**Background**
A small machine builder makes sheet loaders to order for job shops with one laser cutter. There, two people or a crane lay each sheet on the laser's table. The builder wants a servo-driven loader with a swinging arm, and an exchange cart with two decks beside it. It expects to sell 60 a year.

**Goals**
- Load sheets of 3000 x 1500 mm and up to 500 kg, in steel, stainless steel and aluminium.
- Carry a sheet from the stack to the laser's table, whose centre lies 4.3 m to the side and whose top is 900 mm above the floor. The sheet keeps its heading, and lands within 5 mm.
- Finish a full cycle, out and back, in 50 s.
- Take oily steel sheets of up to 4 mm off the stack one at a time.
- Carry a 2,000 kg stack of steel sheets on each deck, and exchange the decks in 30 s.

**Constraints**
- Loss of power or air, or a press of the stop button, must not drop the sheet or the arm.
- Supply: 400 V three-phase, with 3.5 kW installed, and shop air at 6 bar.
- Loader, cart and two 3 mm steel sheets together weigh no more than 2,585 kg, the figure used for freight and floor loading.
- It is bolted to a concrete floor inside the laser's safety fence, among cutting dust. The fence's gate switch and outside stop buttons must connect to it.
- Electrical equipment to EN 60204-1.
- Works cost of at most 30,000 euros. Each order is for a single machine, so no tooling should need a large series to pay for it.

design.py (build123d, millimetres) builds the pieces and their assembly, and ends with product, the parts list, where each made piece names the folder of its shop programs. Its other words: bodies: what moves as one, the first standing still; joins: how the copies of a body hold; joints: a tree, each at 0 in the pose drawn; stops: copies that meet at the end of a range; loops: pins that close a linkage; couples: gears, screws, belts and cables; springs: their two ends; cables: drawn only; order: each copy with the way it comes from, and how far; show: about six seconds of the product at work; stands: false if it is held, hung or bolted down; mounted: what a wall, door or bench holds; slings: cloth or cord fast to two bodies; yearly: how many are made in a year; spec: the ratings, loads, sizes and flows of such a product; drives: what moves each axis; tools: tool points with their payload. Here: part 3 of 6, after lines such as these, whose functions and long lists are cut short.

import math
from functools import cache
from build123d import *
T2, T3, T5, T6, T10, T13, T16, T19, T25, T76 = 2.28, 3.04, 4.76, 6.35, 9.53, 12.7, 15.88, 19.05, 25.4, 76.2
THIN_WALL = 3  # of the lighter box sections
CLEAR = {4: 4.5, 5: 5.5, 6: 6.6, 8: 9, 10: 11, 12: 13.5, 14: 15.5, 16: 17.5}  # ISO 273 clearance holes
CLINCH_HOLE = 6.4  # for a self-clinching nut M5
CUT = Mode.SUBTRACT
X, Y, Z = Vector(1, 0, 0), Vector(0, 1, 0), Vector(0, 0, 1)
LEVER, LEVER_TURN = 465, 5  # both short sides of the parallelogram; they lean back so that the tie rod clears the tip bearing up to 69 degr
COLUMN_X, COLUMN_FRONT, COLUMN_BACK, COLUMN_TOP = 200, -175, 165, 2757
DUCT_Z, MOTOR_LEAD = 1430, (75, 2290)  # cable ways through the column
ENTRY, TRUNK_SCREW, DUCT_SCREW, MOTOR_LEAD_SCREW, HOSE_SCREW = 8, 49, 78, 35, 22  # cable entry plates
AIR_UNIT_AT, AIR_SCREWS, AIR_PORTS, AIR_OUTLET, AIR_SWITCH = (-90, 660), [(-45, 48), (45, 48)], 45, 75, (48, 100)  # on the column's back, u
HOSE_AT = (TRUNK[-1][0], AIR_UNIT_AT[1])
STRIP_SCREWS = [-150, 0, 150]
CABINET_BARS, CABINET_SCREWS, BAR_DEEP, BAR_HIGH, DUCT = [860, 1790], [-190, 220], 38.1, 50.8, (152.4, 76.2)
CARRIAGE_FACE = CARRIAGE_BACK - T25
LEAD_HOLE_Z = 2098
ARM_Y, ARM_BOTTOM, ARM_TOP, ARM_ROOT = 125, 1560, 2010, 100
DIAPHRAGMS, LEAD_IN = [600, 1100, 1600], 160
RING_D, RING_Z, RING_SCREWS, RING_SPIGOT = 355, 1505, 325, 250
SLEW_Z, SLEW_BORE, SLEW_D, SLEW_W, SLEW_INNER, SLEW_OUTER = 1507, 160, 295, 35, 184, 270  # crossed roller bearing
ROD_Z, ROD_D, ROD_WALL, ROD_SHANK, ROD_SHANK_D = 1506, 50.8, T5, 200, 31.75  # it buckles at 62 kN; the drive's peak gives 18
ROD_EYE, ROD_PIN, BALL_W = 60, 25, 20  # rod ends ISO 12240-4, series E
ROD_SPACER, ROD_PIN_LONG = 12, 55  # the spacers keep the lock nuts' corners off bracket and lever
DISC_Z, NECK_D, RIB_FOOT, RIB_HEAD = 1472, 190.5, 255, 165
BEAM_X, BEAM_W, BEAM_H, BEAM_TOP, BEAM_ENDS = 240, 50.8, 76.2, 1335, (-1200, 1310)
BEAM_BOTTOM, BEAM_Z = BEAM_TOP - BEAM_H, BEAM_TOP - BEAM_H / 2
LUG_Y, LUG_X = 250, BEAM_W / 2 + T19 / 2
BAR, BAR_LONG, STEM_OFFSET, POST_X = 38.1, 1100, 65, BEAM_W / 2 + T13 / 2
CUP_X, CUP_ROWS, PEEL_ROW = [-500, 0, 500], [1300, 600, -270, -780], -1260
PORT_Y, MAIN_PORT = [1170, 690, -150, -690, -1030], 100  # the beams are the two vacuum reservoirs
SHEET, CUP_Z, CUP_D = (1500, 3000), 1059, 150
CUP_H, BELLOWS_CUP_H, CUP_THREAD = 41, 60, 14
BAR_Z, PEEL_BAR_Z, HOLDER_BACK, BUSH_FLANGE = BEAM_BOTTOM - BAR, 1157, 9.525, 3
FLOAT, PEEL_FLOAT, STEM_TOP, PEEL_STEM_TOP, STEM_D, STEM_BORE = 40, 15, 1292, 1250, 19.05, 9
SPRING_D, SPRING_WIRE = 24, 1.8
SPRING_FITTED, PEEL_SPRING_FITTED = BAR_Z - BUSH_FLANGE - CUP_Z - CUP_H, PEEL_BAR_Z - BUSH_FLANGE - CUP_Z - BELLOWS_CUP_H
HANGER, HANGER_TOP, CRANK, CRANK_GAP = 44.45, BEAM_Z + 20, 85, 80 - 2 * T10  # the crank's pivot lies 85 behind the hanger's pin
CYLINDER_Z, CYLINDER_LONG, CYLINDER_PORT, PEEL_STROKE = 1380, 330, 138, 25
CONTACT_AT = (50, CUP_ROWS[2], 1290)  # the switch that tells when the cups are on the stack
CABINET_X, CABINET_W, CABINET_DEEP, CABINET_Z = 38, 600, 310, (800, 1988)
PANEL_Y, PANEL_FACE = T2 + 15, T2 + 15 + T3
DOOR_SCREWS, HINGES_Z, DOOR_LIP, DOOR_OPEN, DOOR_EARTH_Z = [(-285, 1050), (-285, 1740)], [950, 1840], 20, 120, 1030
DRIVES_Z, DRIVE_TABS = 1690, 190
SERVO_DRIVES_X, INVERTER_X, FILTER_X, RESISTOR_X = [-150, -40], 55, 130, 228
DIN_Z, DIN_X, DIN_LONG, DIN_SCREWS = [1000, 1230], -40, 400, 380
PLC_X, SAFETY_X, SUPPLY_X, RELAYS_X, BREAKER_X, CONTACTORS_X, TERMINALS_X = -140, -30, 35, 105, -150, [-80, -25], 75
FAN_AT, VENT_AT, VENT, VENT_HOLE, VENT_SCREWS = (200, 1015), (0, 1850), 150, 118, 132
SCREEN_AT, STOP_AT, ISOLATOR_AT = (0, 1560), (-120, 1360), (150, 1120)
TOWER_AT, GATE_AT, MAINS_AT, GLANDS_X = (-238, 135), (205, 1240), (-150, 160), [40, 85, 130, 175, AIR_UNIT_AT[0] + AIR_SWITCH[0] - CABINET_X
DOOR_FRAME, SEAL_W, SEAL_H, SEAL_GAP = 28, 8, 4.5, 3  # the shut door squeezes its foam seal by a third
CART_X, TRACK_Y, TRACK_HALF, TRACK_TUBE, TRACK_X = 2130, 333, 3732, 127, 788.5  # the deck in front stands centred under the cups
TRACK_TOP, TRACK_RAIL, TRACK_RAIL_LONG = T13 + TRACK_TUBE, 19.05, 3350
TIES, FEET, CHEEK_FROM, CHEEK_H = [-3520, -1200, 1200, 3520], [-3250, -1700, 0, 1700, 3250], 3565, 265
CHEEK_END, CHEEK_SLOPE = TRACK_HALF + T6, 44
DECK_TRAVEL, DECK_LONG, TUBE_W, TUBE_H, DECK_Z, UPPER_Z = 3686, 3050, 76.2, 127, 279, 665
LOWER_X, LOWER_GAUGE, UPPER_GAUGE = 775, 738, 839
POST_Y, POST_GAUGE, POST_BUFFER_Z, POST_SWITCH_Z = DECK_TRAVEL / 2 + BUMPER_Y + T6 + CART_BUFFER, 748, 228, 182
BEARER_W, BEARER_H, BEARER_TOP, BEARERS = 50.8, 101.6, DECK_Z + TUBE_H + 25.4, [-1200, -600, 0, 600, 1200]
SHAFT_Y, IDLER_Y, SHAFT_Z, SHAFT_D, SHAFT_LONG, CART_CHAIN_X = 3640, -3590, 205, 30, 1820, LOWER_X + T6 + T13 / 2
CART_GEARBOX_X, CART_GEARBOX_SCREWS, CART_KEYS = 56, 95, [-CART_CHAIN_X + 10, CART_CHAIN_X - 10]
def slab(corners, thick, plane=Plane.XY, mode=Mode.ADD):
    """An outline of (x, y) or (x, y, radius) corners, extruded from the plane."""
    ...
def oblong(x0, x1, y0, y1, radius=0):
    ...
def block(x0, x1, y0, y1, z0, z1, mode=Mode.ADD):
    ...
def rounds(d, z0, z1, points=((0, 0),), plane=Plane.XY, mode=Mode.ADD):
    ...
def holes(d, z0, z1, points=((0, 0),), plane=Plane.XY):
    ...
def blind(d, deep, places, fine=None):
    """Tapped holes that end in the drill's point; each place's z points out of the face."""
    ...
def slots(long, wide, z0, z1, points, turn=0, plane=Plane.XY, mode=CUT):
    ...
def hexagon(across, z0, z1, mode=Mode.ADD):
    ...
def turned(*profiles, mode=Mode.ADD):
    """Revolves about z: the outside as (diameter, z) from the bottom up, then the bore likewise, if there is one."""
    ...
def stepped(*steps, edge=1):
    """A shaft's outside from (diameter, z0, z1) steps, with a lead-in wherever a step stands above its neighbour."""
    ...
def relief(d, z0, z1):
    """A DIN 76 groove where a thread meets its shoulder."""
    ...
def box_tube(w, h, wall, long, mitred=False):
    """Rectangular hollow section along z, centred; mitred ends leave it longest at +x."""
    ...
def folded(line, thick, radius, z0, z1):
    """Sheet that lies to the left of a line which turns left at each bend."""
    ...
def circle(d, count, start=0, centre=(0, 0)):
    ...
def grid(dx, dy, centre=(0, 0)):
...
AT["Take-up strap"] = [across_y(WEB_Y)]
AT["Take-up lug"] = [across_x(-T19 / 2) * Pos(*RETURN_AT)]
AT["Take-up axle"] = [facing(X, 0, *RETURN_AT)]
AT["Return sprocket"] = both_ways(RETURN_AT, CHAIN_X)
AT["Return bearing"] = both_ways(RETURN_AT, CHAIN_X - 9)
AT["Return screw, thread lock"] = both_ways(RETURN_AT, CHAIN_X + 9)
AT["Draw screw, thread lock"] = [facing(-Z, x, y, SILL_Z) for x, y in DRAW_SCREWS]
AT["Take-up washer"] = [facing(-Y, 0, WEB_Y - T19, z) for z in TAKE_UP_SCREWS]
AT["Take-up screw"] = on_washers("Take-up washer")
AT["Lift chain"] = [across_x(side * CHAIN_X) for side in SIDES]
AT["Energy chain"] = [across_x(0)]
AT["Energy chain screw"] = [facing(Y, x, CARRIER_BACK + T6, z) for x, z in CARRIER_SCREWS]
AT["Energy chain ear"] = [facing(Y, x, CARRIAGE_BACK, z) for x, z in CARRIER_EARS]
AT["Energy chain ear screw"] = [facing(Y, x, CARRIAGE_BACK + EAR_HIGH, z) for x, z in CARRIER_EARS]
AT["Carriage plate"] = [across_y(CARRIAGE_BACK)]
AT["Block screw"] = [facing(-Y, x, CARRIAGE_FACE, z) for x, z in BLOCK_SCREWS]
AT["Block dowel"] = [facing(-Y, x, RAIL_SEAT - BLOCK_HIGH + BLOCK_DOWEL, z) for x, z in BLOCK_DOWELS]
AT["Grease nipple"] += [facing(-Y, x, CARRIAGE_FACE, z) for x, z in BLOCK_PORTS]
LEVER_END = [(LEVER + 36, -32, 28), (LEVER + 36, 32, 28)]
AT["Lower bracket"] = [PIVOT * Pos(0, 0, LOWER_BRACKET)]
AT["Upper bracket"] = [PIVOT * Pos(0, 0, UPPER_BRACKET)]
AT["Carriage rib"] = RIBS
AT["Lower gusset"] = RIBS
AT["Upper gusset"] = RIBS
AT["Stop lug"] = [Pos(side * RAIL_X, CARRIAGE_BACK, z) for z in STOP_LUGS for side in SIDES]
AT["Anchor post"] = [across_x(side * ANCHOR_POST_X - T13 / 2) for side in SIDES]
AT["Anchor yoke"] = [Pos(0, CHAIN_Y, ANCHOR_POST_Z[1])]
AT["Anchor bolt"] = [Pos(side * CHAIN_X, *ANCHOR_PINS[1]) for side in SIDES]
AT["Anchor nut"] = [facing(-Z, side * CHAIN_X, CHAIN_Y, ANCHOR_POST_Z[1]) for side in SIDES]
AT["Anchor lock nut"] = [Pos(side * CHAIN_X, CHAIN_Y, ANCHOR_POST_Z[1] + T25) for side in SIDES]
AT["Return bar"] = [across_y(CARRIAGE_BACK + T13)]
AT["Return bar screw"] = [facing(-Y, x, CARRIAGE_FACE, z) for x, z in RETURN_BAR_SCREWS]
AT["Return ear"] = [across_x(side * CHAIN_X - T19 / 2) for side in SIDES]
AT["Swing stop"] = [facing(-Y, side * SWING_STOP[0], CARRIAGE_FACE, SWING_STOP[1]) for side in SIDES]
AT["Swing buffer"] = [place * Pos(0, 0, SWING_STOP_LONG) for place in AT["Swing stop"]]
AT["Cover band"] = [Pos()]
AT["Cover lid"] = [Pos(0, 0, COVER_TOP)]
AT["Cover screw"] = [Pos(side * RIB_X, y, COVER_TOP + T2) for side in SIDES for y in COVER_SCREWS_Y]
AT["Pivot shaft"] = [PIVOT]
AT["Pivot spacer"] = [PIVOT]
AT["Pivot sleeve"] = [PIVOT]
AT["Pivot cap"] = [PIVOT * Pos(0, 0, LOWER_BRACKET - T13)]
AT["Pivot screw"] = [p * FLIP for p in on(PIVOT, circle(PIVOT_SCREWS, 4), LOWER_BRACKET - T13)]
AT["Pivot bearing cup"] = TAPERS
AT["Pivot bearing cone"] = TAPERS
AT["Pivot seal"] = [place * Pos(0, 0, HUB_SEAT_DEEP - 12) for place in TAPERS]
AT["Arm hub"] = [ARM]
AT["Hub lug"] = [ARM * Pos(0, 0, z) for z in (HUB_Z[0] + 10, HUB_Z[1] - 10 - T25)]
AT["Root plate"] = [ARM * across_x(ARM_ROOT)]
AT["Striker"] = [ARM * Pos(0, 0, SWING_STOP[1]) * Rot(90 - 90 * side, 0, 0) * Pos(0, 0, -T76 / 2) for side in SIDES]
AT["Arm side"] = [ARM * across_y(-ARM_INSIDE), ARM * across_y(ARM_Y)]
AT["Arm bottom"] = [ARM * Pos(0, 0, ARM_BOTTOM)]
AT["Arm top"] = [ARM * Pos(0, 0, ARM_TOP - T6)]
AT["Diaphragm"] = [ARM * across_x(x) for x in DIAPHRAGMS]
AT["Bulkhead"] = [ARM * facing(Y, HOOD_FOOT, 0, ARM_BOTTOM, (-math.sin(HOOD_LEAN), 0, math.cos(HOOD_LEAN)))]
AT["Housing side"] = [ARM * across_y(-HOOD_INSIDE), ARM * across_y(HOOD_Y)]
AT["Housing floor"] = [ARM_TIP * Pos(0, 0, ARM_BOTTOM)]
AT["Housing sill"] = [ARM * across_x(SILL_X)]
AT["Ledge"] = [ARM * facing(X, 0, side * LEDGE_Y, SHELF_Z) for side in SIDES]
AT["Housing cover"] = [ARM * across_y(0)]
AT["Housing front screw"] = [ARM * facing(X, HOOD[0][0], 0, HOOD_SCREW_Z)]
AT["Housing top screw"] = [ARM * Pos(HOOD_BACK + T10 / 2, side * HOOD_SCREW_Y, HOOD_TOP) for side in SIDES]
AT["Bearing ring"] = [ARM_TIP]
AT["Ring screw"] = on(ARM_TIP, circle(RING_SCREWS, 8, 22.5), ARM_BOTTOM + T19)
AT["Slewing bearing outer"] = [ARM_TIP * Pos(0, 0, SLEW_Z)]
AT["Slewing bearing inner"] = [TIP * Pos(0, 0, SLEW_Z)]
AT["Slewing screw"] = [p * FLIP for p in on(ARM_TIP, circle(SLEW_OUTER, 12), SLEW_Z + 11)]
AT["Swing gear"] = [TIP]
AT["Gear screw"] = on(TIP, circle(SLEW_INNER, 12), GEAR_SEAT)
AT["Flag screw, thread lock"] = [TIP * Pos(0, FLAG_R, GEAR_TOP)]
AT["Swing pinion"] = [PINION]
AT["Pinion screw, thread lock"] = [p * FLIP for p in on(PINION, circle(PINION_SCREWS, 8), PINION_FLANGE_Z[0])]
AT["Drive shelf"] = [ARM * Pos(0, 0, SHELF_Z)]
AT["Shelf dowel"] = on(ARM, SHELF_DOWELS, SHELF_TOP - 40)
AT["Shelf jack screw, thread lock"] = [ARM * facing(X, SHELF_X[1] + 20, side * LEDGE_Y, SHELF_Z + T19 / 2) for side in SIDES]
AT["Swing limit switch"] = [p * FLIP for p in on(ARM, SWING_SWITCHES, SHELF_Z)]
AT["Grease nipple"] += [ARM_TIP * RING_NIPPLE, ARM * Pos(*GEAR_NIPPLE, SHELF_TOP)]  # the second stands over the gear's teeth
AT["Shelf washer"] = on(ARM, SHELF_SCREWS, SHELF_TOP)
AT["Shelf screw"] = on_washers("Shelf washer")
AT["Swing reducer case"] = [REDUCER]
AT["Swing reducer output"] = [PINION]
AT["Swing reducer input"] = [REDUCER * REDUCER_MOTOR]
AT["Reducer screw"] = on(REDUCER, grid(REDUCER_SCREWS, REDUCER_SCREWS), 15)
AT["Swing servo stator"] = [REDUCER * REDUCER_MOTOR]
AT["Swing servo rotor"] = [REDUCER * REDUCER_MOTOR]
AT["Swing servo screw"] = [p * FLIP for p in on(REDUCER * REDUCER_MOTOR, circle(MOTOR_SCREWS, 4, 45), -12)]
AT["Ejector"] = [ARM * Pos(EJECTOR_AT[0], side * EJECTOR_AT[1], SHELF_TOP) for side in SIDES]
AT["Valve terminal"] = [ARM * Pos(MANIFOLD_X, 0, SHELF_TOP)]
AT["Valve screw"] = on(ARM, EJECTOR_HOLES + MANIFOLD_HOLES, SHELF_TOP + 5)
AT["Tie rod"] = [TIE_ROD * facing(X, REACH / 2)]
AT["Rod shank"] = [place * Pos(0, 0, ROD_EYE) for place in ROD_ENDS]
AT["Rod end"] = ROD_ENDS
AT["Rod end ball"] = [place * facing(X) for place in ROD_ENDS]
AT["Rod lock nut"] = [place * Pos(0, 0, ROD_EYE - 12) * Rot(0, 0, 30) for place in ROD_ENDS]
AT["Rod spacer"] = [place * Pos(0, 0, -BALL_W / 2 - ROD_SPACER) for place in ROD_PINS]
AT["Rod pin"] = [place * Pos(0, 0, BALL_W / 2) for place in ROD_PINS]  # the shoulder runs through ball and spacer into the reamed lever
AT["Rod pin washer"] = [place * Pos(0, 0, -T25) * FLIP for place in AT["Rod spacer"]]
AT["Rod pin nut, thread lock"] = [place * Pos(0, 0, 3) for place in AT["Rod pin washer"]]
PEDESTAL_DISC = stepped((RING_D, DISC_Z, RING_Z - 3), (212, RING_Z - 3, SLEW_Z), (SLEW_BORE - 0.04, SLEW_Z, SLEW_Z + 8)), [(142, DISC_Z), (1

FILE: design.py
NECK_Z = BEAM_TOP + T13
LEVER_Z = ROD_Z - BALL_W / 2 - ROD_SPACER - T25
LUGS = [(side * BEAM_X + way * LUG_X, end * LUG_Y) for side in SIDES for way in SIDES for end in SIDES]


def make_pedestal_disc():
    """The bearing's face and spigot are ground on the welded pedestal."""
    with BuildPart() as disc:
        turned(*PEDESTAL_DISC)
        blind(10, 20, [Pos(x, y, SLEW_Z) for x, y in circle(SLEW_INNER, 12)])
    return disc.part


AT["Pedestal disc"] = [TIP]


def make_pedestal_neck():
    with BuildPart() as neck:
        Cylinder(NECK_D / 2, DISC_Z - NECK_Z)
        Cylinder(NECK_D / 2 - T10, DISC_Z - NECK_Z, mode=CUT)
    return neck.part


AT["Pedestal neck"] = [TIP * Pos(0, 0, (NECK_Z + DISC_Z) / 2)]


def make_pedestal_rib():
    with BuildPart() as rib:
        slab([(NECK_D / 2, NECK_Z), (RIB_FOOT, NECK_Z), (RIB_FOOT, NECK_Z + 8), (RIB_HEAD, DISC_Z), (NECK_D / 2, DISC_Z)], T13)
        holes(54, 0, T13, [(142, 1406)])
    return rib.part


AT["Pedestal rib"] = [TIP * Rot(0, 0, 22.5 + 45 * k) * across_y(T13 / 2) for k in range(8)]


def make_pedestal_plate():
    with BuildPart() as plate:
        slab(oblong(-300, 300, -305, 305, 15), T13)
        slots(220, 130, 0, T13, [(0, end * 325) for end in SIDES], 90)  # room for the middle cup's valve
        holes(140, 0, T13)
        holes(CLEAR[10], 0, T13, LUGS)
    return plate.part


AT["Pedestal plate"] = [TIP * Pos(0, 0, BEAM_TOP)]


def make_pedestal_lever():
    with BuildPart() as lever:
        slab([(150, -62), *LEVER_END, (150, 62)], T25)
        holes(RING_D, 0, T25)
        holes(ROD_PIN, 0, T25, [(LEVER, 0)])
    return lever.part


AT["Pedestal lever"] = [TIP * Rot(0, 0, LEVER_TURN) * Pos(0, 0, LEVER_Z)]


def make_lever_rib():
    with BuildPart() as rib:
        slab([(NECK_D / 2, LEVER_Z - 26), (LEVER - 65, LEVER_Z - 26), (LEVER - 35, LEVER_Z - 6), (LEVER - 35, LEVER_Z), (RING_D / 2 - 2, LEVER_Z), (RING_D / 2 - 10, DISC_Z), (NECK_D / 2, DISC_Z)], T13)
    return rib.part


AT["Lever rib"] = [TIP * Rot(0, 0, LEVER_TURN) * across_y(T13 / 2)]
AT["Pedestal screw"] = on(TIP, LUGS, NECK_Z)

# ---- Vacuum frame
BEAM_LONG, BEAM_MID = BEAM_ENDS[1] - BEAM_ENDS[0], sum(BEAM_ENDS) / 2
# Each row's middle cup hangs on one beam's vacuum and its outer cups on the other's, turn about, so that the sheet stays level if one circuit fails.
PORTS = [port for k, y in enumerate(PORT_Y) for outer in [1 - 2 * (k % 2)] for port in ((outer, -1, y), (-outer, outer, y), (outer, 1, y))] + [(side, -side, MAIN_PORT) for side in SIDES]  # beam, the way it looks, y


def beam(side):
    box_tube(BEAM_W, BEAM_H, T5, BEAM_LONG)
    holes(25, -BEAM_W, BEAM_W, [(0, BEAM_MID - PEEL_ROW - CRANK)], Plane.YZ)  # the crank's boss is welded in, tight
    for way in SIDES:
        holes(10, way * BEAM_W / 4, way * BEAM_W, [(0, BEAM_MID - y) for s, w, y in PORTS if (s, w) == (side, way)], Plane.YZ)


def make_left_beam():
    with BuildPart() as tube:
        beam(-1)
    return tube.part


AT["Left beam"] = [TIP * facing(-Y, -BEAM_X, BEAM_MID, BEAM_Z)]


def make_right_beam():
    with BuildPart() as tube:
        beam(1)
    return tube.part


AT["Right beam"] = [TIP * facing(-Y, BEAM_X, BEAM_MID, BEAM_Z)]


def make_beam_cap():
    with BuildPart() as plate:
        slab(oblong(1 - BEAM_W / 2, BEAM_W / 2 - 1, 1 - BEAM_H / 2, BEAM_H / 2 - 1, 2 * T5 - 1), T5)
    return plate.part


AT["Beam cap"] = [TIP * facing(Y * way, side * BEAM_X, y, BEAM_Z) for side in SIDES for way, y in zip(SIDES, BEAM_ENDS)]


def make_beam_lug():
    with BuildPart() as lug:
        slab(oblong(-50, 50, 4 - BEAM_H, 0), T19)
        blind(10, 26, [facing(Y, 0, 0, T19 / 2)])
    return lug.part


AT["Beam lug"] = [TIP * across_x(x - T19 / 2) * Pos(y, BEAM_TOP) for x, y in LUGS]
CRANKS = ["left crank", "right crank"]
EAR_FEET = [TIP * Pos(side * BEAM_X, y, BEAM_TOP) for y in (PEEL_ROW + CYLINDER_LONG, PEEL_ROW) for side in SIDES]
EAR_BODIES = ["frame"] * 2 + CRANKS


def make_ear_pad():
    with BuildPart() as pad:
        slab(oblong(-21, 21, -21, 21, 5), T5)
    return pad.part


AT["Ear pad"] = EAR_FEET[:2]


def make_cylinder_ear():
    foot = BEAM_TOP + T5 - CYLINDER_Z
    with BuildPart() as ear:
        slab([(-16, foot), (16, foot), (16, 15, 14), (-16, 15, 14)], T13)
        holes(12, 0, T13)
    return ear.part


AT["Cylinder ear"] = [place * across_x(-T13 / 2) * Pos(0, CYLINDER_Z - BEAM_TOP) for place in EAR_FEET]
BARS_Y = [y - STEM_OFFSET for y in CUP_ROWS]
CLAMPS = [(side * BEAM_X, y) for y in BARS_Y for side in SIDES]
POSTS = [(x + way * POST_X, y) for x, y in CLAMPS for way in SIDES]


def make_cross_bar():
    with BuildPart() as bar:
        box_tube(BAR, BAR, THIN_WALL, BAR_LONG)
    return bar.part


AT["Cross bar"] = [TIP * facing(X, 0, y, BAR_Z + BAR / 2) for y in BARS_Y]


def make_clamp_post():
    with BuildPart() as post:
        slab(oblong(-15, 15, 0, BEAM_H - 1), T13)  # 1 short of the beam, so that the strap squeezes it
        blind(6, 14, [facing(Y, 0, BEAM_H - 1, T13 / 2)])
    return post.part


AT["Clamp post"] = [TIP * across_x(x + math.copysign(0.3, x - cx) - T13 / 2) * Pos(y, BEAM_BOTTOM) for (x, y), (cx, _) in zip(POSTS, [c for c in CLAMPS for _ in SIDES])]


def make_clamp_strap():
    with BuildPart() as strap:
        slab(oblong(-POST_X - 14, POST_X + 14, -15, 15, 3), T10)
        holes(CLEAR[6], 0, T10, [(way * (POST_X + 0.3), 0) for way in SIDES])
    return strap.part


AT["Clamp strap"] = on(TIP, CLAMPS, BEAM_TOP)
AT["Clamp screw"] = [TIP * Pos(x + way * (POST_X + 0.3), y, BEAM_TOP + T10) for x, y in CLAMPS for way in SIDES]


def make_switch_bracket():
    foot = BEAM_BOTTOM - CONTACT_AT[2]
    with BuildPart() as bracket:
        slab([(-STEM_OFFSET - 13, foot), (-STEM_OFFSET + 13, foot), (20, -20, 10), (20, 20, 10), (-20, 20, 10), (-STEM_OFFSET - 13, foot + 15)], T13)
        holes(12, 0, T13)
    return bracket.part


AT["Switch bracket"] = [TIP * across_x(CONTACT_AT[0]) * Pos(*CONTACT_AT[1:])]
# The middle stem's nuts rise in front of this switch after 6 mm of float.
AT["Contact switch"] = [TIP * facing(-X, *CONTACT_AT)]
CUPS = [(x, y) for y in CUP_ROWS for x in CUP_X]
PEEL_CUPS = [(x, PEEL_ROW) for x in CUP_X]
CUP_BODIES = [f"cup {k + 1}" for k in range(len(CUPS + PEEL_CUPS))]
HOLDER_SLOT = (-STEM_OFFSET - BAR / 2 - 0.3, -STEM_OFFSET + BAR / 2)
HOLDER = (HOLDER_SLOT[0] - 12, 18)


def make_stem_holder():
    """It straddles the cross bar, and its thumb screw clamps it."""
    with BuildPart() as holder:
        block(-BAR / 2, BAR / 2, *HOLDER, 0, BAR + HOLDER_BACK)
        block(-BAR / 2, BAR / 2, *HOLDER_SLOT, 0, BAR, CUT)
        holes(20, 0, BAR + HOLDER_BACK)
        holes(8, -HOLDER_SLOT[0], -HOLDER[0], [(0, BAR / 2)], Plane.XZ)
    return holder.part


AT["Stem holder"] = on(TIP, CUPS, BAR_Z)


def make_holder_knob():
    with BuildPart() as knob:
        turned([(8, -16), (8, 0), (14, 0), (14, 5), (24, 6), (24, 13), (21, 14.5)])
    return knob.part


AT["Holder knob"] = [TIP * facing(-Y, x, y - STEM_OFFSET - BAR / 2 - 16, BAR_Z + BAR / 2) for x, y in CUPS]


def make_stem_bush():
    with BuildPart() as bush:
        turned([(26, -BUSH_FLANGE), (26, 0), (20.04, 0), (20.04, 37), (19, 38)], [(16.08, -BUSH_FLANGE), (16.08, 38)])
    return bush.part


AT["Stem bush"] = on(TIP, CUPS, BAR_Z) + on(TIP, PEEL_CUPS, PEEL_BAR_Z)


def stem_line(shoulder, top):
    """M16 x 1.5 at both ends; the shoulder ends the float. Cup and valve go on with thread sealant."""
    return stepped((16, -CUP_THREAD, 0), (STEM_D, 0, shoulder), (16, shoulder, top), edge=0.7), [(STEM_BORE, -CUP_THREAD), (STEM_BORE, top - 12), (10, top - 12), (10, top)]


STEM_RELIEF, CUP_STEM_THREAD, PEEL_STEM_THREAD = (13.7, -3, 0), 29, 59
CUP_STEM = stem_line(SPRING_FITTED - FLOAT, STEM_TOP - CUP_Z - CUP_H)
PEEL_STEM = stem_line(PEEL_SPRING_FITTED - PEEL_FLOAT, PEEL_STEM_TOP - CUP_Z - BELLOWS_CUP_H)


def make_cup_stem():
    with BuildPart() as stem:
        turned(*CUP_STEM)
        relief(*STEM_RELIEF)
    return stem.part


AT["Cup stem"] = on(TIP, CUPS, CUP_Z + CUP_H)


def make_peel_stem():
    with BuildPart() as stem:
        turned(*PEEL_STEM)
        relief(*STEM_RELIEF)
    return stem.part


AT["Peel stem"] = on(TIP, PEEL_CUPS, CUP_Z + BELLOWS_CUP_H)


def make_cup_spring():
    return make_ring(SPRING_D - 2 * SPRING_WIRE, SPRING_D, SPRING_FITTED)


AT["Cup spring"] = on(TIP, CUPS, CUP_Z + CUP_H)


def make_peel_spring():
    return make_ring(SPRING_D - 2 * SPRING_WIRE, SPRING_D, PEEL_SPRING_FITTED)


AT["Peel spring"] = on(TIP, PEEL_CUPS, CUP_Z + BELLOWS_CUP_H)
NUT_SEATS = on(TIP, CUPS, BEAM_BOTTOM + HOLDER_BACK) + on(TIP, PEEL_CUPS, PEEL_BAR_Z + BAR)
AT["Stem nut"] = NUT_SEATS
AT["Stem lock nut"] = [place * Pos(0, 0, 8) for place in NUT_SEATS]


def make_suction_cup():
    with BuildPart() as cup:
        turned([(CUP_D, 0), (CUP_D, 3), (CUP_D - 34, 13), (CUP_D - 40, 21), (48, 25), (32, 29), (32, CUP_H)], [(CUP_D - 8, 0), (CUP_D - 42, 8), (9, 8), (9, CUP_H - 16), (16, CUP_H - 16), (16, CUP_H)])
    return cup.part


AT["Suction cup"] = on(TIP, CUPS, CUP_Z)


def make_bellows_suction_cup():
    with BuildPart() as cup:
        turned([(CUP_D, 0), (CUP_D, 3), (CUP_D - 44, 16), (CUP_D - 18, 27), (CUP_D - 18, 31), (CUP_D - 44, 44), (44, 48), (32, 51), (32, BELLOWS_CUP_H)], [(CUP_D - 8, 0), (CUP_D - 54, 16), (CUP_D - 27, 29), (CUP_D - 50, 38), (9, 38), (9, BELLOWS_CUP_H - 16), (16, BELLOWS_CUP_H - 16), (16, BELLOWS_CUP_H)])
    return cup.part


AT["Bellows suction cup"] = on(TIP, PEEL_CUPS, CUP_Z)
VALVE_SEATS = [place * Rot(0, 0, 90 + 90 * way) for place, (_, way, _) in zip(on(TIP, CUPS, STEM_TOP) + on(TIP, PEEL_CUPS, PEEL_STEM_TOP), PORTS)]  # each outlet looks at its beam


def make_cup_valve():
    with BuildPart() as valve:
        turned([(10, -8), (10, 0), (18, 0), (18, 22), (8, 22), (8, 28)])
        block(-4, 4, -14, 14, 27, 34)
        rounds(15, 0, 24, [(0, 12)], Plane.YZ)
        holes(6, -8, 15)
        holes(8, 0, 24, [(0, 12)], Plane.YZ)
    return valve.part


AT["Cup valve"] = VALVE_SEATS
PORT_SEATS = [TIP * facing(X * way, side * BEAM_X + way * BEAM_W / 2, y, BEAM_Z) for side, way, y in PORTS]


def make_beam_fitting():
    with BuildPart() as fitting:
        turned([(10, -6), (10, 0), (14, 0), (14, 18)])
        hexagon(14.5, 0, 6)
        turned([(6, -6), (6, 4), (8, 4), (8, 18)], mode=CUT)
    return fitting.part


AT["Flow valve"] = PORT_SEATS[:-2]  # each shuts when air rushes in, so that a torn cup or a pulled hose does not vent its beam
AT["Beam fitting"] = PORT_SEATS[-2:]

def make_peel_bar():
    with BuildPart() as bar:
        box_tube(BAR, BAR, THIN_WALL, BAR_LONG)
        holes(20, -BAR, BAR, [(0, x) for x in CUP_X], Plane.XZ)
    return bar.part


AT["Peel bar"] = [TIP * facing(X, 0, PEEL_ROW, PEEL_BAR_Z + BAR / 2)]


def make_tube_plug():
    """Its ribs, 0.5 over the tube's bore, are drawn as pressed flat."""
    half = BAR / 2 - THIN_WALL + 0.02
    with BuildPart() as plug:
        slab(oblong(-BAR / 2, BAR / 2, -BAR / 2, BAR / 2, 2 * THIN_WALL), 3)
        slab(oblong(-half, half, -half, half, THIN_WALL), -14)
        slab(oblong(3 - half, half - 3, 3 - half, half - 3, 2), -14, mode=CUT)
    return plug.part


AT["Tube plug"] = [bar * facing(Z * end, 0, 0, end * BAR_LONG / 2) for bar in AT["Cross bar"] + AT["Peel bar"] for end in SIDES]
HANGER_Z = (PEEL_BAR_Z + BAR + HANGER_TOP) / 2
PEEL_PIVOTS = [TIP * facing(X * side, side * BEAM_X, y, BEAM_Z) for y in (PEEL_ROW, PEEL_ROW + CRANK) for side in SIDES]  # in the hangers, then in the beams
PEEL_BOSS = stepped((25, 0.5 - CRANK_GAP / 2, CRANK_GAP / 2 - 0.5), edge=0.5)


def make_peel_hanger():
    with BuildPart() as hanger:
        box_tube(HANGER, HANGER, THIN_WALL, HANGER_TOP - PEEL_BAR_Z - BAR)
        holes(25, -HANGER, HANGER, [(0, BEAM_Z - HANGER_Z)], Plane.YZ)
    return hanger.part


AT["Peel hanger"] = [TIP * Pos(side * BEAM_X, PEEL_ROW, HANGER_Z) for side in SIDES]


def make_peel_boss():
    with BuildPart() as boss:
        turned(PEEL_BOSS)
        holes(16, -BEAM_W, BEAM_W)
    return boss.part

AT["Peel boss"] = PEEL_PIVOTS


def make_peel_crank():
    with BuildPart() as crank:
        slab([(CRANK + 30, -34, 20), (CRANK + 30, 40, 20), (52, 80, 10), (26, 80, 10), (18, 46), (-26, 46, 3), (-26, -20, 10), (30, -34)], T10)
        holes(16, 0, T10, [(0, 0), (CRANK, 0)])
    return crank.part


AT["Peel crank"] = [TIP * across_x(side * BEAM_X + way * (CRANK_GAP + T10) / 2 - T10 / 2) * Pos(PEEL_ROW, BEAM_Z) for side in SIDES for way in SIDES]


def make_crank_bridge():
    with BuildPart() as bridge:
        slab(oblong(-CRANK_GAP / 2, CRANK_GAP / 2, -21, 21), T10)
    return bridge.part


AT["Crank bridge"] = [place * Pos(0, 0, T5 - T10) for place in EAR_FEET[2:]]
AT["Peel pivot"] = [place * Pos(0, 0, CRANK_GAP / 2 + T10) for place in PEEL_PIVOTS]
AT["Peel pivot nut"] = [place * Pos(0, 0, -CRANK_GAP / 2 - T10) * FLIP for place in PEEL_PIVOTS]
CYLINDERS = [TIP * facing(-Y, side * BEAM_X, PEEL_ROW + CYLINDER_LONG, CYLINDER_Z, X * -side) for side in SIDES]
CYLINDER_PINS = [TIP * facing(X * side, side * BEAM_X, y, CYLINDER_Z) for y in (PEEL_ROW + CYLINDER_LONG, PEEL_ROW) for side in SIDES]
PIN_BODIES = ["left cylinder", "right cylinder", "left piston", "right piston"]


def clevis(z, z0, z1):
    block(-12.4, 12.4, -12, 12, z0, z1)
    block(-T13 / 2 - 0.5, T13 / 2 + 0.5, -12, 12, z - 22, z + 22, CUT)
    holes(12, -13, 13, [(0, z)], Plane.YZ)


def make_peel_cylinder():
    with BuildPart() as body:
        clevis(0, -13, 25)
        for z in (25, 122):
            slab(oblong(-27, 27, -27, 27, 5), 33, Plane.XY.offset(z))
        turned([(45, 58), (45, 155), (35, 155), (35, 176)])
        rounds(6, 58, 122, grid(38, 38))
        rounds(12, 27, 41, [(0, CYLINDER_PORT)], Plane.YZ)
        turned([(40, 58), (40, 122), (16.1, 122), (16.1, 176)], mode=CUT)
    return body.part


AT["Peel cylinder"] = CYLINDERS


def make_peel_piston():
    with BuildPart() as rod:
        turned([(39.9, 58 + PEEL_STROKE), (39.9, 122), (16, 122), (16, CYLINDER_LONG - 40)])
        clevis(CYLINDER_LONG, CYLINDER_LONG - 40, CYLINDER_LONG + 13)
    return rod.part


AT["Peel piston"] = CYLINDERS
AT["Cylinder pin"] = [place * Pos(0, 0, 12.4) for place in CYLINDER_PINS]
AT["Cylinder pin nut"] = [place * Pos(0, 0, -12.6) * FLIP for place in CYLINDER_PINS]


def make_sheet():
    with BuildPart() as sheet:
        slab(oblong(-SHEET[0] / 2, SHEET[0] / 2, -SHEET[1] / 2, SHEET[1] / 2), T3)
    return sheet.part


AT["Sheet"] = [TIP * Pos(0, 0, CUP_Z - T3), TIP * Pos(0, 0, BEARER_TOP)]

# ---- Cabinet
CABINET_HOLES = [(x - CABINET_X, z) for x in CABINET_SCREWS for z in CABINET_BARS]
DUCT_AT = (-CABINET_X, DUCT_Z)
HALF_W, DOOR_FACE = CABINET_W / 2, CABINET_DEEP + SEAL_GAP + T2
OPENING = (DOOR_FRAME - HALF_W, HALF_W - DOOR_FRAME, CABINET_Z[0] + DOOR_FRAME, CABINET_Z[1] - DOOR_FRAME)
SHELL_LINE = [(OPENING[0], CABINET_DEEP), (-HALF_W, CABINET_DEEP), (-HALF_W, 0), (HALF_W, 0), (HALF_W, CABINET_DEEP), (OPENING[1], CABINET_DEEP)]
DOOR_HALF = HALF_W + 4
DOOR_LINE = [(DOOR_HALF, DOOR_FACE - DOOR_LIP), (DOOR_HALF, DOOR_FACE), (-DOOR_HALF, DOOR_FACE), (-DOOR_HALF, DOOR_FACE - DOOR_LIP)]
PANEL = CABINET * facing(Y, 0, PANEL_FACE, 0, -X)  # seen from the door: x to the right, y up
DOOR = CABINET * facing(Y, 0, DOOR_FACE, 0, -X)
FAN = CABINET * facing(-X, -HALF_W, *FAN_AT)


def seen(place, points, z=0):
    """Places on the panel or the door from the cabinet's own x and z."""
    return on(place, [(-x, y) for x, y in points], z)


def make_cabinet_shell():
    with BuildPart() as shell:
        folded(SHELL_LINE, T2, T2, *CABINET_Z)
        holes(CLEAR[10], -T2, 0, CABINET_HOLES, Plane.XZ)
        holes(22.5, -T2, 0, [GATE_AT], Plane.XZ)
        slots(140, 60, -T2, 0, [DUCT_AT], plane=Plane.XZ)
        holes(CLINCH_HOLE, -CABINET_DEEP, T2 - CABINET_DEEP, DOOR_SCREWS, Plane.XZ)
        slab(oblong(FAN_AT[0] - VENT_HOLE / 2, FAN_AT[0] + VENT_HOLE / 2, FAN_AT[1] - VENT_HOLE / 2, FAN_AT[1] + VENT_HOLE / 2, 3), T2, Plane.YZ.offset(-HALF_W), CUT)
        holes(CLEAR[5], -HALF_W, T2 - HALF_W, grid(VENT_SCREWS, VENT_SCREWS, FAN_AT), Plane.YZ)
    return shell.part


AT["Cabinet shell"] = [CABINET]


def cabinet_end():
    slab(oblong(-HALF_W, HALF_W, 0, CABINET_DEEP, 2 * T2), T2)


def make_cabinet_roof():
    with BuildPart() as roof:
        cabinet_end()
        holes(22.5, 0, T2, [TOWER_AT])
    return roof.part


AT["Cabinet roof"] = [CABINET * Pos(0, 0, CABINET_Z[1])]
GLANDS = [(x, MAINS_AT[1]) for x in GLANDS_X]


def make_cabinet_floor():
    with BuildPart() as floor:
        cabinet_end()
        holes(22.5, 0, T2, GLANDS + [MAINS_AT])
    return floor.part


AT["Cabinet floor"] = [CABINET * Pos(0, 0, CABINET_Z[0] - T2)]


def make_door_sill():
    """It closes the door's frame above and below."""
    with BuildPart() as sill:
        slab(oblong(*OPENING[:2], 0, DOOR_FRAME), T2)
    return sill.part


AT["Door sill"] = [CABINET * across_y(CABINET_DEEP) * Pos(0, z) for z in (CABINET_Z[0], OPENING[3])]


def make_door_seal():
    with BuildPart() as seal:
        slab(oblong(*[side + way * SEAL_W for side, way in zip(OPENING, SIDES * 2)], SEAL_W), SEAL_H)
        slab(oblong(*OPENING), SEAL_H, mode=CUT)
    return seal.part


AT["Door seal"] = [CABINET * across_y(CABINET_DEEP + SEAL_H)]


def make_cable_duct():
    with BuildPart() as duct:
        box_tube(*DUCT, THIN_WALL, BAR_DEEP)
    return duct.part


AT["Cable duct"] = [facing(Y, 0, COLUMN_BACK + BAR_DEEP / 2, DUCT_Z)]


def make_cabinet_door():
    with BuildPart() as door:
        folded(DOOR_LINE, T2, T2, CABINET_Z[0] - T2, CABINET_Z[1] + T2)
        holes(CLEAR[5], -DOOR_FACE, -CABINET_DEEP, DOOR_SCREWS + grid(VENT_SCREWS, VENT_SCREWS, VENT_AT) + grid(*SCREEN_SCREWS, SCREEN_AT), Plane.XZ)
        holes(22.5, -DOOR_FACE, -CABINET_DEEP, [STOP_AT, ISOLATOR_AT], Plane.XZ)
        for (x, z), (w, h) in ((VENT_AT, (VENT_HOLE, VENT_HOLE)), (SCREEN_AT, SCREEN_HOLE)):
            slab(oblong(x - w / 2, x + w / 2, z - h / 2, z + h / 2, 3), T2, Plane.XZ.offset(-DOOR_FACE), CUT)
    return door.part


AT["Cabinet door"] = [CABINET]
DOOR_SCREW_BODIES = ["lower door screw", "upper door screw"]
AT["Door screw"] = seen(DOOR, DOOR_SCREWS)
HINGES = [CABINET * Pos(DOOR_HALF + 8, DOOR_FACE - DOOR_LIP, z) for z in HINGES_Z]


def make_hinge_pin_half():
    opened = Plane(Rot(0, 0, -DOOR_OPEN))
    with BuildPart() as half:
        turned([(14, -30), (14, 0), (8, 0), (8, 21), (6, 22)])
        block(HALF_W - DOOR_HALF - 8, 0, -14, -3, -30, 0)
        slab(oblong(-7, 0, 0, 14), -12, opened)
        slab(oblong(-7, 0, 8, 14), 12, opened)
    return half.part


AT["Hinge pin half"] = HINGES


def make_hinge_socket_half():
    with BuildPart() as half:
        rounds(14, 0, 30)
        block(-8, 0, 0, 8, 0, 30)
        holes(8.1, 0, 24)
    return half.part


AT["Hinge socket half"] = HINGES
SCREEN_HOLE, SCREEN_SCREWS = (250, 180), (266, 196)
WALL_UNITS = [(x, DRIVES_Z) for x in (*SERVO_DRIVES_X, INVERTER_X, FILTER_X, RESISTOR_X)]
UNIT_SCREWS = [(x, z + way * DRIVE_TABS / 2) for x, z in WALL_UNITS for way in SIDES]
DIN_HOLES = [(DIN_X + way * DIN_SCREWS / 2, z) for z in DIN_Z for way in SIDES]
PANEL_NUTS = UNIT_SCREWS + DIN_HOLES + circle(2 * DUCT_SCREW, 2, 0, DUCT_AT)


def make_mounting_panel():
    with BuildPart() as panel:
        slab(oblong(-262, 262, CABINET_Z[0] + 30, CABINET_Z[1] - 60, 5), T3)
        slots(140, 60, 0, T3, [DUCT_AT])
        slots(60, 50, 0, T3, [GATE_AT])
        holes(CLEAR[10], 0, T3, CABINET_HOLES)
        holes(CLINCH_HOLE, 0, T3, PANEL_NUTS)
    return panel.part


AT["Mounting panel"] = [CABINET * across_y(PANEL_FACE)]


def make_clinch_nut():
    with BuildPart() as nut:
        rounds(CLINCH_HOLE, -0.9, 0)
        rounds(8.7, 0, 2)
        holes(5, -0.9, 2)
    return nut.part


AT["Clinch nut"] = [facing(Y, x, CARRIAGE_FACE + T3, STRIPS_Z[-1]) for x in STRIP_SCREWS] + [p * FLIP for p in seen(DOOR, DOOR_SCREWS, -2 * T2 - SEAL_GAP) + seen(PANEL, PANEL_NUTS, -T3)]
AT["Panel spacer"] = seen(PANEL, CABINET_HOLES, T2 - PANEL_FACE)
AT["Cabinet screw"] = seen(PANEL, CABINET_HOLES)


@cache
def make_wall_unit(wide, deep, fins=0):
    """A case on a back plate with a screw tab above and below."""
    with BuildPart() as unit:
        block(-wide / 2, wide / 2, -DRIVE_TABS / 2 - 8, DRIVE_TABS / 2 + 8, 0, 3)
        slab(oblong(-wide / 2, wide / 2, -85, 85, 3), deep)
        block(-wide / 4, wide / 4, -75, -10, deep, deep + 10)  # plugs
        for k in range(fins):
            block(wide / 2 - 10, wide / 2, -85, 85, 10 + 10 * k, 16 + 10 * k, CUT)
        holes(CLEAR[5], 0, 3, [(0, way * DRIVE_TABS / 2) for way in SIDES])
    return unit.part


AT["Servo drive"] = seen(PANEL, WALL_UNITS[:2])
AT["Cart inverter"] = seen(PANEL, WALL_UNITS[2:3])
AT["Mains filter"] = seen(PANEL, WALL_UNITS[3:4])
AT["Braking resistor"] = seen(PANEL, WALL_UNITS[4:])
AT["Unit screw, thread lock"] = seen(PANEL, UNIT_SCREWS, 3)


def make_din_rail():
    half = [(13.5, 0), (13.5, 6.5), (17.5, 6.5), (17.5, 7.5), (12.5, 7.5), (12.5, 1)]
    with BuildPart() as rail:
        slab(half + [(-y, z) for y, z in half[::-1]], DIN_LONG, Plane.YZ.offset(-DIN_LONG / 2))
        holes(CLEAR[5], 0, 1, [(way * DIN_SCREWS / 2, 0) for way in SIDES])
    return rail.part


AT["DIN rail"] = seen(PANEL, [(DIN_X, z) for z in DIN_Z])
AT["DIN rail screw"] = seen(PANEL, DIN_HOLES, 1)


@cache
def make_din_unit(wide, high, deep):
    """A module whose sprung foot snaps over the rail's lips."""
    with BuildPart() as unit:
        block(-wide / 2, wide / 2, -high / 2, high / 2, 3, 0.7 * deep)
        block(-wide / 2, wide / 2, -high / 4, high / 4, 0.7 * deep, deep)
        slab([(-18.5, 3), (18.5, 3), (17, 6.5), (17.5, 6.5), (17.5, 7.5), (-17.5, 7.5), (-17.5, 6.5), (-17, 6.5)], wide, Plane.YZ.offset(-wide / 2), CUT)
    return unit.part


AT["PLC"] = seen(PANEL, [(PLC_X, DIN_Z[1])])
AT["Safety relay"] = seen(PANEL, [(SAFETY_X, DIN_Z[1])])
AT["Power supply"] = seen(PANEL, [(SUPPLY_X, DIN_Z[1])])
AT["Brake relays"] = seen(PANEL, [(RELAYS_X, DIN_Z[1])])
AT["Circuit breaker"] = seen(PANEL, [(BREAKER_X, DIN_Z[0])])
AT["Contactor"] = seen(PANEL, [(x, DIN_Z[0]) for x in CONTACTORS_X])
AT["Terminal strip"] = seen(PANEL, [(TERMINALS_X, DIN_Z[0])])


@cache
def make_vent(deep):
    with BuildPart() as vent:
        slab(oblong(-VENT / 2, VENT / 2, -VENT / 2, VENT / 2, 5), 14)
        slab(oblong(1 - VENT_HOLE / 2, VENT_HOLE / 2 - 1, 1 - VENT_HOLE / 2, VENT_HOLE / 2 - 1, 3), -deep)
        for k in range(-4, 5):
            block(-52, 52, 12 * k - 3, 12 * k + 3, -deep, 14, CUT)
        holes(5, 0, 10, grid(VENT_SCREWS, VENT_SCREWS))
    return vent.part


AT["Filter fan"] = [FAN]
AT["Outlet filter"] = seen(DOOR, [VENT_AT])


def make_touch_screen():
    with BuildPart() as screen:
        slab(oblong(-142, 142, -107, 107, 6), 13)
        slab(oblong(1 - SCREEN_HOLE[0] / 2, SCREEN_HOLE[0] / 2 - 1, 1 - SCREEN_HOLE[1] / 2, SCREEN_HOLE[1] / 2 - 1, 3), -35)
        block(-110, 110, -68, 68, 12, 13, CUT)
        holes(5, 0, 10, grid(*SCREEN_SCREWS))
    return screen.part


AT["Touch screen"] = seen(DOOR, [SCREEN_AT])
AT["Fan screw"] = [p * FLIP for p in on(FAN, grid(VENT_SCREWS, VENT_SCREWS), -T2)]
AT["Door unit screw"] = [p * FLIP for p in seen(DOOR, grid(VENT_SCREWS, VENT_SCREWS, VENT_AT) + grid(*SCREEN_SCREWS, SCREEN_AT), -T2)]


def panel_fitting(head, back, bore=0):
    """What stands in a 22.5 hole, held by a nut: its head as (diameter, z) above the sheet."""
    turned([(19, -back), (19, -14), (22, -14), (22, 0)] + head)
    if bore:
        holes(bore, -back, head[-1][1])


def make_emergency_stop():
    with BuildPart() as button:
        panel_fitting([(30, 0), (30, 14), (20, 14), (20, 20), (40, 20), (40, 28), (28, 34)], 45)
    return button.part


AT["Emergency stop"] = seen(DOOR, [STOP_AT])


def make_main_switch():
    with BuildPart() as switch:
        panel_fitting([(60, 0), (60, 12)], 55)
        block(-7, 7, -28, 28, 12, 32)
    return switch.part


AT["Main switch"] = seen(DOOR, [ISOLATOR_AT])
TOWER = CABINET * Pos(*TOWER_AT, CABINET_Z[1] + T2)
UNDER = [CABINET * facing(-Z, x, y, CABINET_Z[0] - T2) for x, y in GLANDS + [MAINS_AT]]
GATE = CABINET * facing(-Y, GATE_AT[0], 0, GATE_AT[1])


def make_signal_tower():
    with BuildPart() as tower:
        lamps = [p for z in (150, 195, 240) for p in ((42, z - 1), (40, z - 1), (40, z + 1), (42, z + 1))]
        panel_fitting([(56, 0), (56, 6), (24, 20), (18, 20), (18, 60), (36, 66), (36, 86), (18, 92), (18, 102), (42, 108), *lamps, (42, 288), (36, 292)], 20)
    return tower.part


AT["Signal tower"] = [TOWER]


def make_cable_gland():
    with BuildPart() as gland:
        panel_fitting([(28, 0), (28, 5), (25, 5), (25, 20), (18, 26)], 15, 11)
    return gland.part


AT["Cable gland"] = UNDER[:-1]


def make_mains_connector():
    with BuildPart() as connector:
        panel_fitting([(44, 0), (44, 6), (38, 6), (38, 45)], 25)
        holes(30, 15, 45)
    return connector.part


AT["Mains connector"] = UNDER[-1:]


def make_gate_connector():
    with BuildPart() as connector:
        panel_fitting([(30, 0), (30, 8), (22, 8), (22, 34)], 25)
        holes(17, 18, 34)
    return connector.part


AT["Gate connector"] = [GATE]
AT["Panel nut"] = [p * Pos(0, 0, -T2) * FLIP for p in seen(DOOR, [STOP_AT, ISOLATOR_AT]) + [TOWER] + UNDER + [GATE]]
AIR_PLACE = facing(Y, AIR_UNIT_AT[0], COLUMN_BACK, AIR_UNIT_AT[1], -X)


def make_air_unit():
    """From the inlet: lockable shut-off valve, filter and regulator with bowl, drain and gauge, then the pressure switch."""
    upright, along = Plane((0, 0, AIR_PORTS), z_dir=Y), Plane((0, 0, AIR_PORTS), z_dir=X)
    with BuildPart() as unit:
        slab(oblong(-55, 55, -20, 58, 5), 3)
        slab(oblong(-31, 31, -31, 31, 5), AIR_PORTS + 31)
        block(-64, 78, -25, 25, AIR_PORTS - 25, AIR_PORTS + 25)
        for d, z0, z1 in ((40, 31, 85), (52, -130, -31), (12, -148, -130)):
            rounds(d, z0, z1, plane=upright)
        rounds(22, 78, 108, plane=along)
        rounds(18, -AIR_OUTLET, -64, plane=along)
        rounds(50, AIR_PORTS + 31, AIR_PORTS + 55)
        rounds(36, AIR_PORTS + 25, AIR_PORTS + 45, [(56, 0)])
        rounds(24, AIR_PORTS + 25, AIR_SWITCH[1], [(-AIR_SWITCH[0], 0)])
        holes(CLEAR[5], 0, 3, AIR_SCREWS)
    return unit.part


AT["Air unit"] = [AIR_PLACE]
AT["Air unit screw, thread lock"] = on(AIR_PLACE, AIR_SCREWS, 3)
ENTRIES = [(CABINET * facing(Y, DUCT_AT[0], PANEL_FACE, DUCT_Z), DUCT_SCREW), (facing(X, COLUMN_X, *MOTOR_LEAD, Z), MOTOR_LEAD_SCREW),
           (facing(-Y, 0, CARRIAGE_FACE, LEAD_HOLE_Z), TRUNK_SCREW), (ARM * facing(Z, LEAD_IN, 0, ARM_TOP, Y), TRUNK_SCREW), (facing(Y, HOSE_AT[0], COLUMN_BACK, HOSE_AT[1], Z), HOSE_SCREW)]
AT["Cabinet cable clamp"] = [ENTRIES[0][0]]
AT["Motor cable clamp"] = [ENTRIES[1][0]]
AT["Trunk cable clamp"] = [place for place, _ in ENTRIES[2:4]]
AT["Hose clamp"] = [ENTRIES[4][0]]
AT["Cable clamp screw"] = [place * Pos(side * x, 0, ENTRY) for place, x in ENTRIES for side in SIDES]
EARTHS = [CABINET * Pos(150, 100, CABINET_Z[0]), CABINET * facing(-Y, 190, DOOR_FACE - T2, DOOR_EARTH_Z), facing(-X, COLUMN_X - T13, COLUMN_BACK + 45, 420, Z), TRACK * Pos(-400, TIES[-1], TRACK_TOP)]  # cabinet, door, column and track
EARTH_BODIES = ["ground", "door", "ground", "ground"]


def make_earth_stud():
    with BuildPart() as post:
        turned([(12, 0), (12, 2), (6, 2), (6, 14)])
    return post.part


AT["Earth stud"] = EARTHS


def make_earth_lug():
    with BuildPart() as lug:
        rounds(12, 0, 1)
        block(0, 14, -2.5, 2.5, 0, 1)
        rounds(5.4, 12, 24, [(0, 2.5)], Plane.YZ)
        holes(6.4, 0, 1)
    return lug.part


AT["Earth lug"] = [place * Pos(0, 0, 2) for place in EARTHS]
AT["Earth lock washer"] = [place * Pos(0, 0, 3) for place in EARTHS]
AT["Earth nut"] = [place * Pos(0, 0, 3.7) for place in EARTHS]

# ---- Cart track
TRACK_INSIDE = TRACK_X - TRACK_TUBE / 2
TRACK_Z = T13 + TRACK_TUBE / 2
CHEEKS_X = [side * TRACK_X + way * (TRACK_TUBE + T6) / 2 for side in SIDES for way in SIDES]


def make_track_tube():
    with BuildPart() as tube:
        box_tube(TRACK_TUBE, TRACK_TUBE, T5, TRACK_HALF)
    return tube.part


AT["Track tube"] = [TRACK * facing(Y, side * TRACK_X, end * TRACK_HALF / 2, TRACK_Z) for side in SIDES for end in SIDES]


def make_track_tie():
    with BuildPart() as tube:
        box_tube(TUBE_W, TUBE_H, THIN_WALL, 2 * TRACK_INSIDE)
    return tube.part


AT["Track tie"] = [TRACK * facing(X, 0, y, TRACK_Z) for y in TIES]


def make_track_foot():
    with BuildPart() as foot:
        slab(oblong(-125, 76, -70, 70, 8), T13)
        holes(CLEAR[16], 0, T13, [(-98, -40), (-98, 40)])  # M16 floor anchors
    return foot.part


AT["Track foot"] = [TRACK * Pos(side * TRACK_X, y, 0) * Rot(0, 0, 90 - 90 * side) for side in SIDES for y in FEET]


def make_track_rail():
    with BuildPart() as rail:
        Box(TRACK_RAIL, TRACK_RAIL, TRACK_RAIL_LONG)
    return rail.part


AT["Track rail"] = [TRACK * facing(Y, side * x, end * TRACK_RAIL_LONG / 2, TRACK_TOP + TRACK_RAIL / 2) for side in SIDES for x in (LOWER_GAUGE, UPPER_GAUGE) for end in SIDES]


def make_front_cheek():
    inner = IDLER_Y + 55
    with BuildPart() as cheek:
        slab([(-CHEEK_FROM, 0), (-CHEEK_END, 0), (-CHEEK_END, TRACK_TOP), (CHEEK_SLOPE - CHEEK_END, CHEEK_H), (inner, CHEEK_H, 8), (inner, TRACK_TOP + 25), (-CHEEK_FROM, TRACK_TOP + 5)], T6)
        slots(70, CLEAR[16], 0, T6, [(IDLER_Y - 15, SHAFT_Z)])  # takes up the chain
    return cheek.part


AT["Front cheek"] = [TRACK * across_x(x - T6 / 2) for x in CHEEKS_X]
# The cart shaft's flanged bearing units, UCFL206
UCFL_A = 148  # length of the flange
UCFL_W = 80  # width of the flange
UCFL_E = 117  # bolt spacing
UCFL_HOLE = 16  # bolt hole
UCFL_G = 14  # flange thickness
UCFL_HUB = 31  # height of the housing
UCFL_I = 18  # height of the bearing's middle
UCFL_BORE = 30  # shaft diameter
UCFL_SEAT = 62  # ball seat of the insert
UCFL_B = 38.1  # inner ring's length
UCFL_SHORT = 15.9  # inner ring from the middle to its short end
UCFL_BO = 19  # insert's outer ring width
UCFL_RIM = 39.7  # inner ring's outside
UCFL_GRUB = 6  # two grub screws, 120 degrees apart
UCFL_END = 5  # grub screws from the long end
CART_BEARING_HOLES = [(SHAFT_Y + way * UCFL_E / 2, SHAFT_Z) for way in SIDES]


def make_rear_cheek():
    with BuildPart() as cheek:
        slab([(CHEEK_FROM, 0), (CHEEK_END, 0), (CHEEK_END, CHEEK_H - 20), (CHEEK_END - 20, CHEEK_H), (CHEEK_FROM, CHEEK_H, 8)], T6)
        holes(46, 0, T6, [(SHAFT_Y, SHAFT_Z)])
        holes(CLEAR[14], 0, T6, CART_BEARING_HOLES)
    return cheek.part


AT["Rear cheek"] = [TRACK * across_x(x - T6 / 2) for x in CHEEKS_X]


def make_track_end_plate():
    with BuildPart() as plate:
        slab(oblong(-TRACK_TUBE / 2, TRACK_TUBE / 2, 0, TRACK_TOP), T6)
    return plate.part

AT["Track end plate"] = [TRACK * across_y(end * (TRACK_HALF + T6 / 2) + T6 / 2) * Pos(side * TRACK_X, 0) for end in SIDES for side in SIDES]


def make_cheek_plate():
    with BuildPart() as plate:
        slab(oblong(-TRACK_TUBE / 2, TRACK_TUBE / 2, TRACK_TOP, CHEEK_H - 20), T6)
    return plate.part


AT["Cheek plate"] = [TRACK * across_y(y) * Pos(side * TRACK_X, 0) for y in (CHEEK_SLOPE + T6 - CHEEK_END, CHEEK_END) for side in SIDES]
STOP_POSTS = [TRACK * facing(Y * -end, side * POST_GAUGE, end * POST_Y, 0, X * end) for end in SIDES for side in SIDES]


def make_stop_post():
    with BuildPart() as post:
        slab([(-22, TRACK_TOP), (22, TRACK_TOP), (22, 255, 6), (-22, 255, 6)], T25)
        holes(8, 0, T25, [(0, POST_BUFFER_Z)])
        holes(18, 0, T25, [(0, POST_SWITCH_Z)])
    return post.part


AT["Stop post"] = [place * Pos(0, 0, -T25) for place in STOP_POSTS]
AT["Cart buffer"] = [place * Pos(0, POST_BUFFER_Z, 0) for place in STOP_POSTS]
# The switches stand 12 behind the buffers' faces, and trip before the deck touches these.
AT["Cart limit switch"] = [place * Pos(0, POST_SWITCH_Z, 0) for place in STOP_POSTS[::2]]


def make_gearmotor_plate():
    with BuildPart() as plate:
        slab([(TIES[-1] + TUBE_W / 2, 25), (SHAFT_Y + 20, 25), (SHAFT_Y + 70, 130, 10), (SHAFT_Y + 70, 280, 10), (TIES[-1] + TUBE_W / 2, 280, 10)], T10)
        holes(56, 0, T10, [(SHAFT_Y, SHAFT_Z)])
        holes(CLEAR[8], 0, T10, circle(CART_GEARBOX_SCREWS, 4, 45, (SHAFT_Y, SHAFT_Z)))
    return plate.part


AT["Gearmotor plate"] = [TRACK * across_x(-CART_GEARBOX_X - T10)]

# ---- Cart drive: one chain a side; the lower deck hangs on its upper run and the upper deck on its lower run
CART_AXIS = TRACK * facing(X, 0, SHAFT_Y, SHAFT_Z)
CART_KEY_FLOOR, CART_KEYWAY, WORM_OFFSET = SHAFT_D / 2 - 4, SHAFT_D / 2 + 3.3, 63
OUTPUT_SCREW = CART_GEARBOX_X + 10


def cart_sides(y, x):
    return [TRACK * facing(X * side, side * x, y, SHAFT_Z) for side in SIDES]


def make_cart_shaft():
    with BuildPart() as shaft:
        Cylinder(SHAFT_D / 2, SHAFT_LONG)
        block(CART_KEY_FLOOR, SHAFT_D, -4, 4, -SHAFT_LONG, SHAFT_LONG, CUT)
    return shaft.part


AT["Cart shaft"] = [CART_AXIS]
AT["Cart sprocket key"] = [CART_AXIS * Pos(CART_KEY_FLOOR, 0, x) for x in CART_KEYS]
AT["Cart gearbox key"] = [CART_AXIS * Pos(CART_KEY_FLOOR, 0, 22)]
CART_SPROCKETS = [TRACK * facing(X * -side, side * CART_CHAIN_X, SHAFT_Y, SHAFT_Z) for side in SIDES]
AT["Cart sprocket"] = CART_SPROCKETS
AT["Cart set screw, thread lock"] = [place * facing(X, CART_KEY_FLOOR + 17, 0, 15) for place in CART_SPROCKETS] + [CART_AXIS * facing(X, CART_KEY_FLOOR + 17, 0, OUTPUT_SCREW)]
CART_BEARINGS = cart_sides(SHAFT_Y, CHEEKS_X[-1] + T6 / 2)
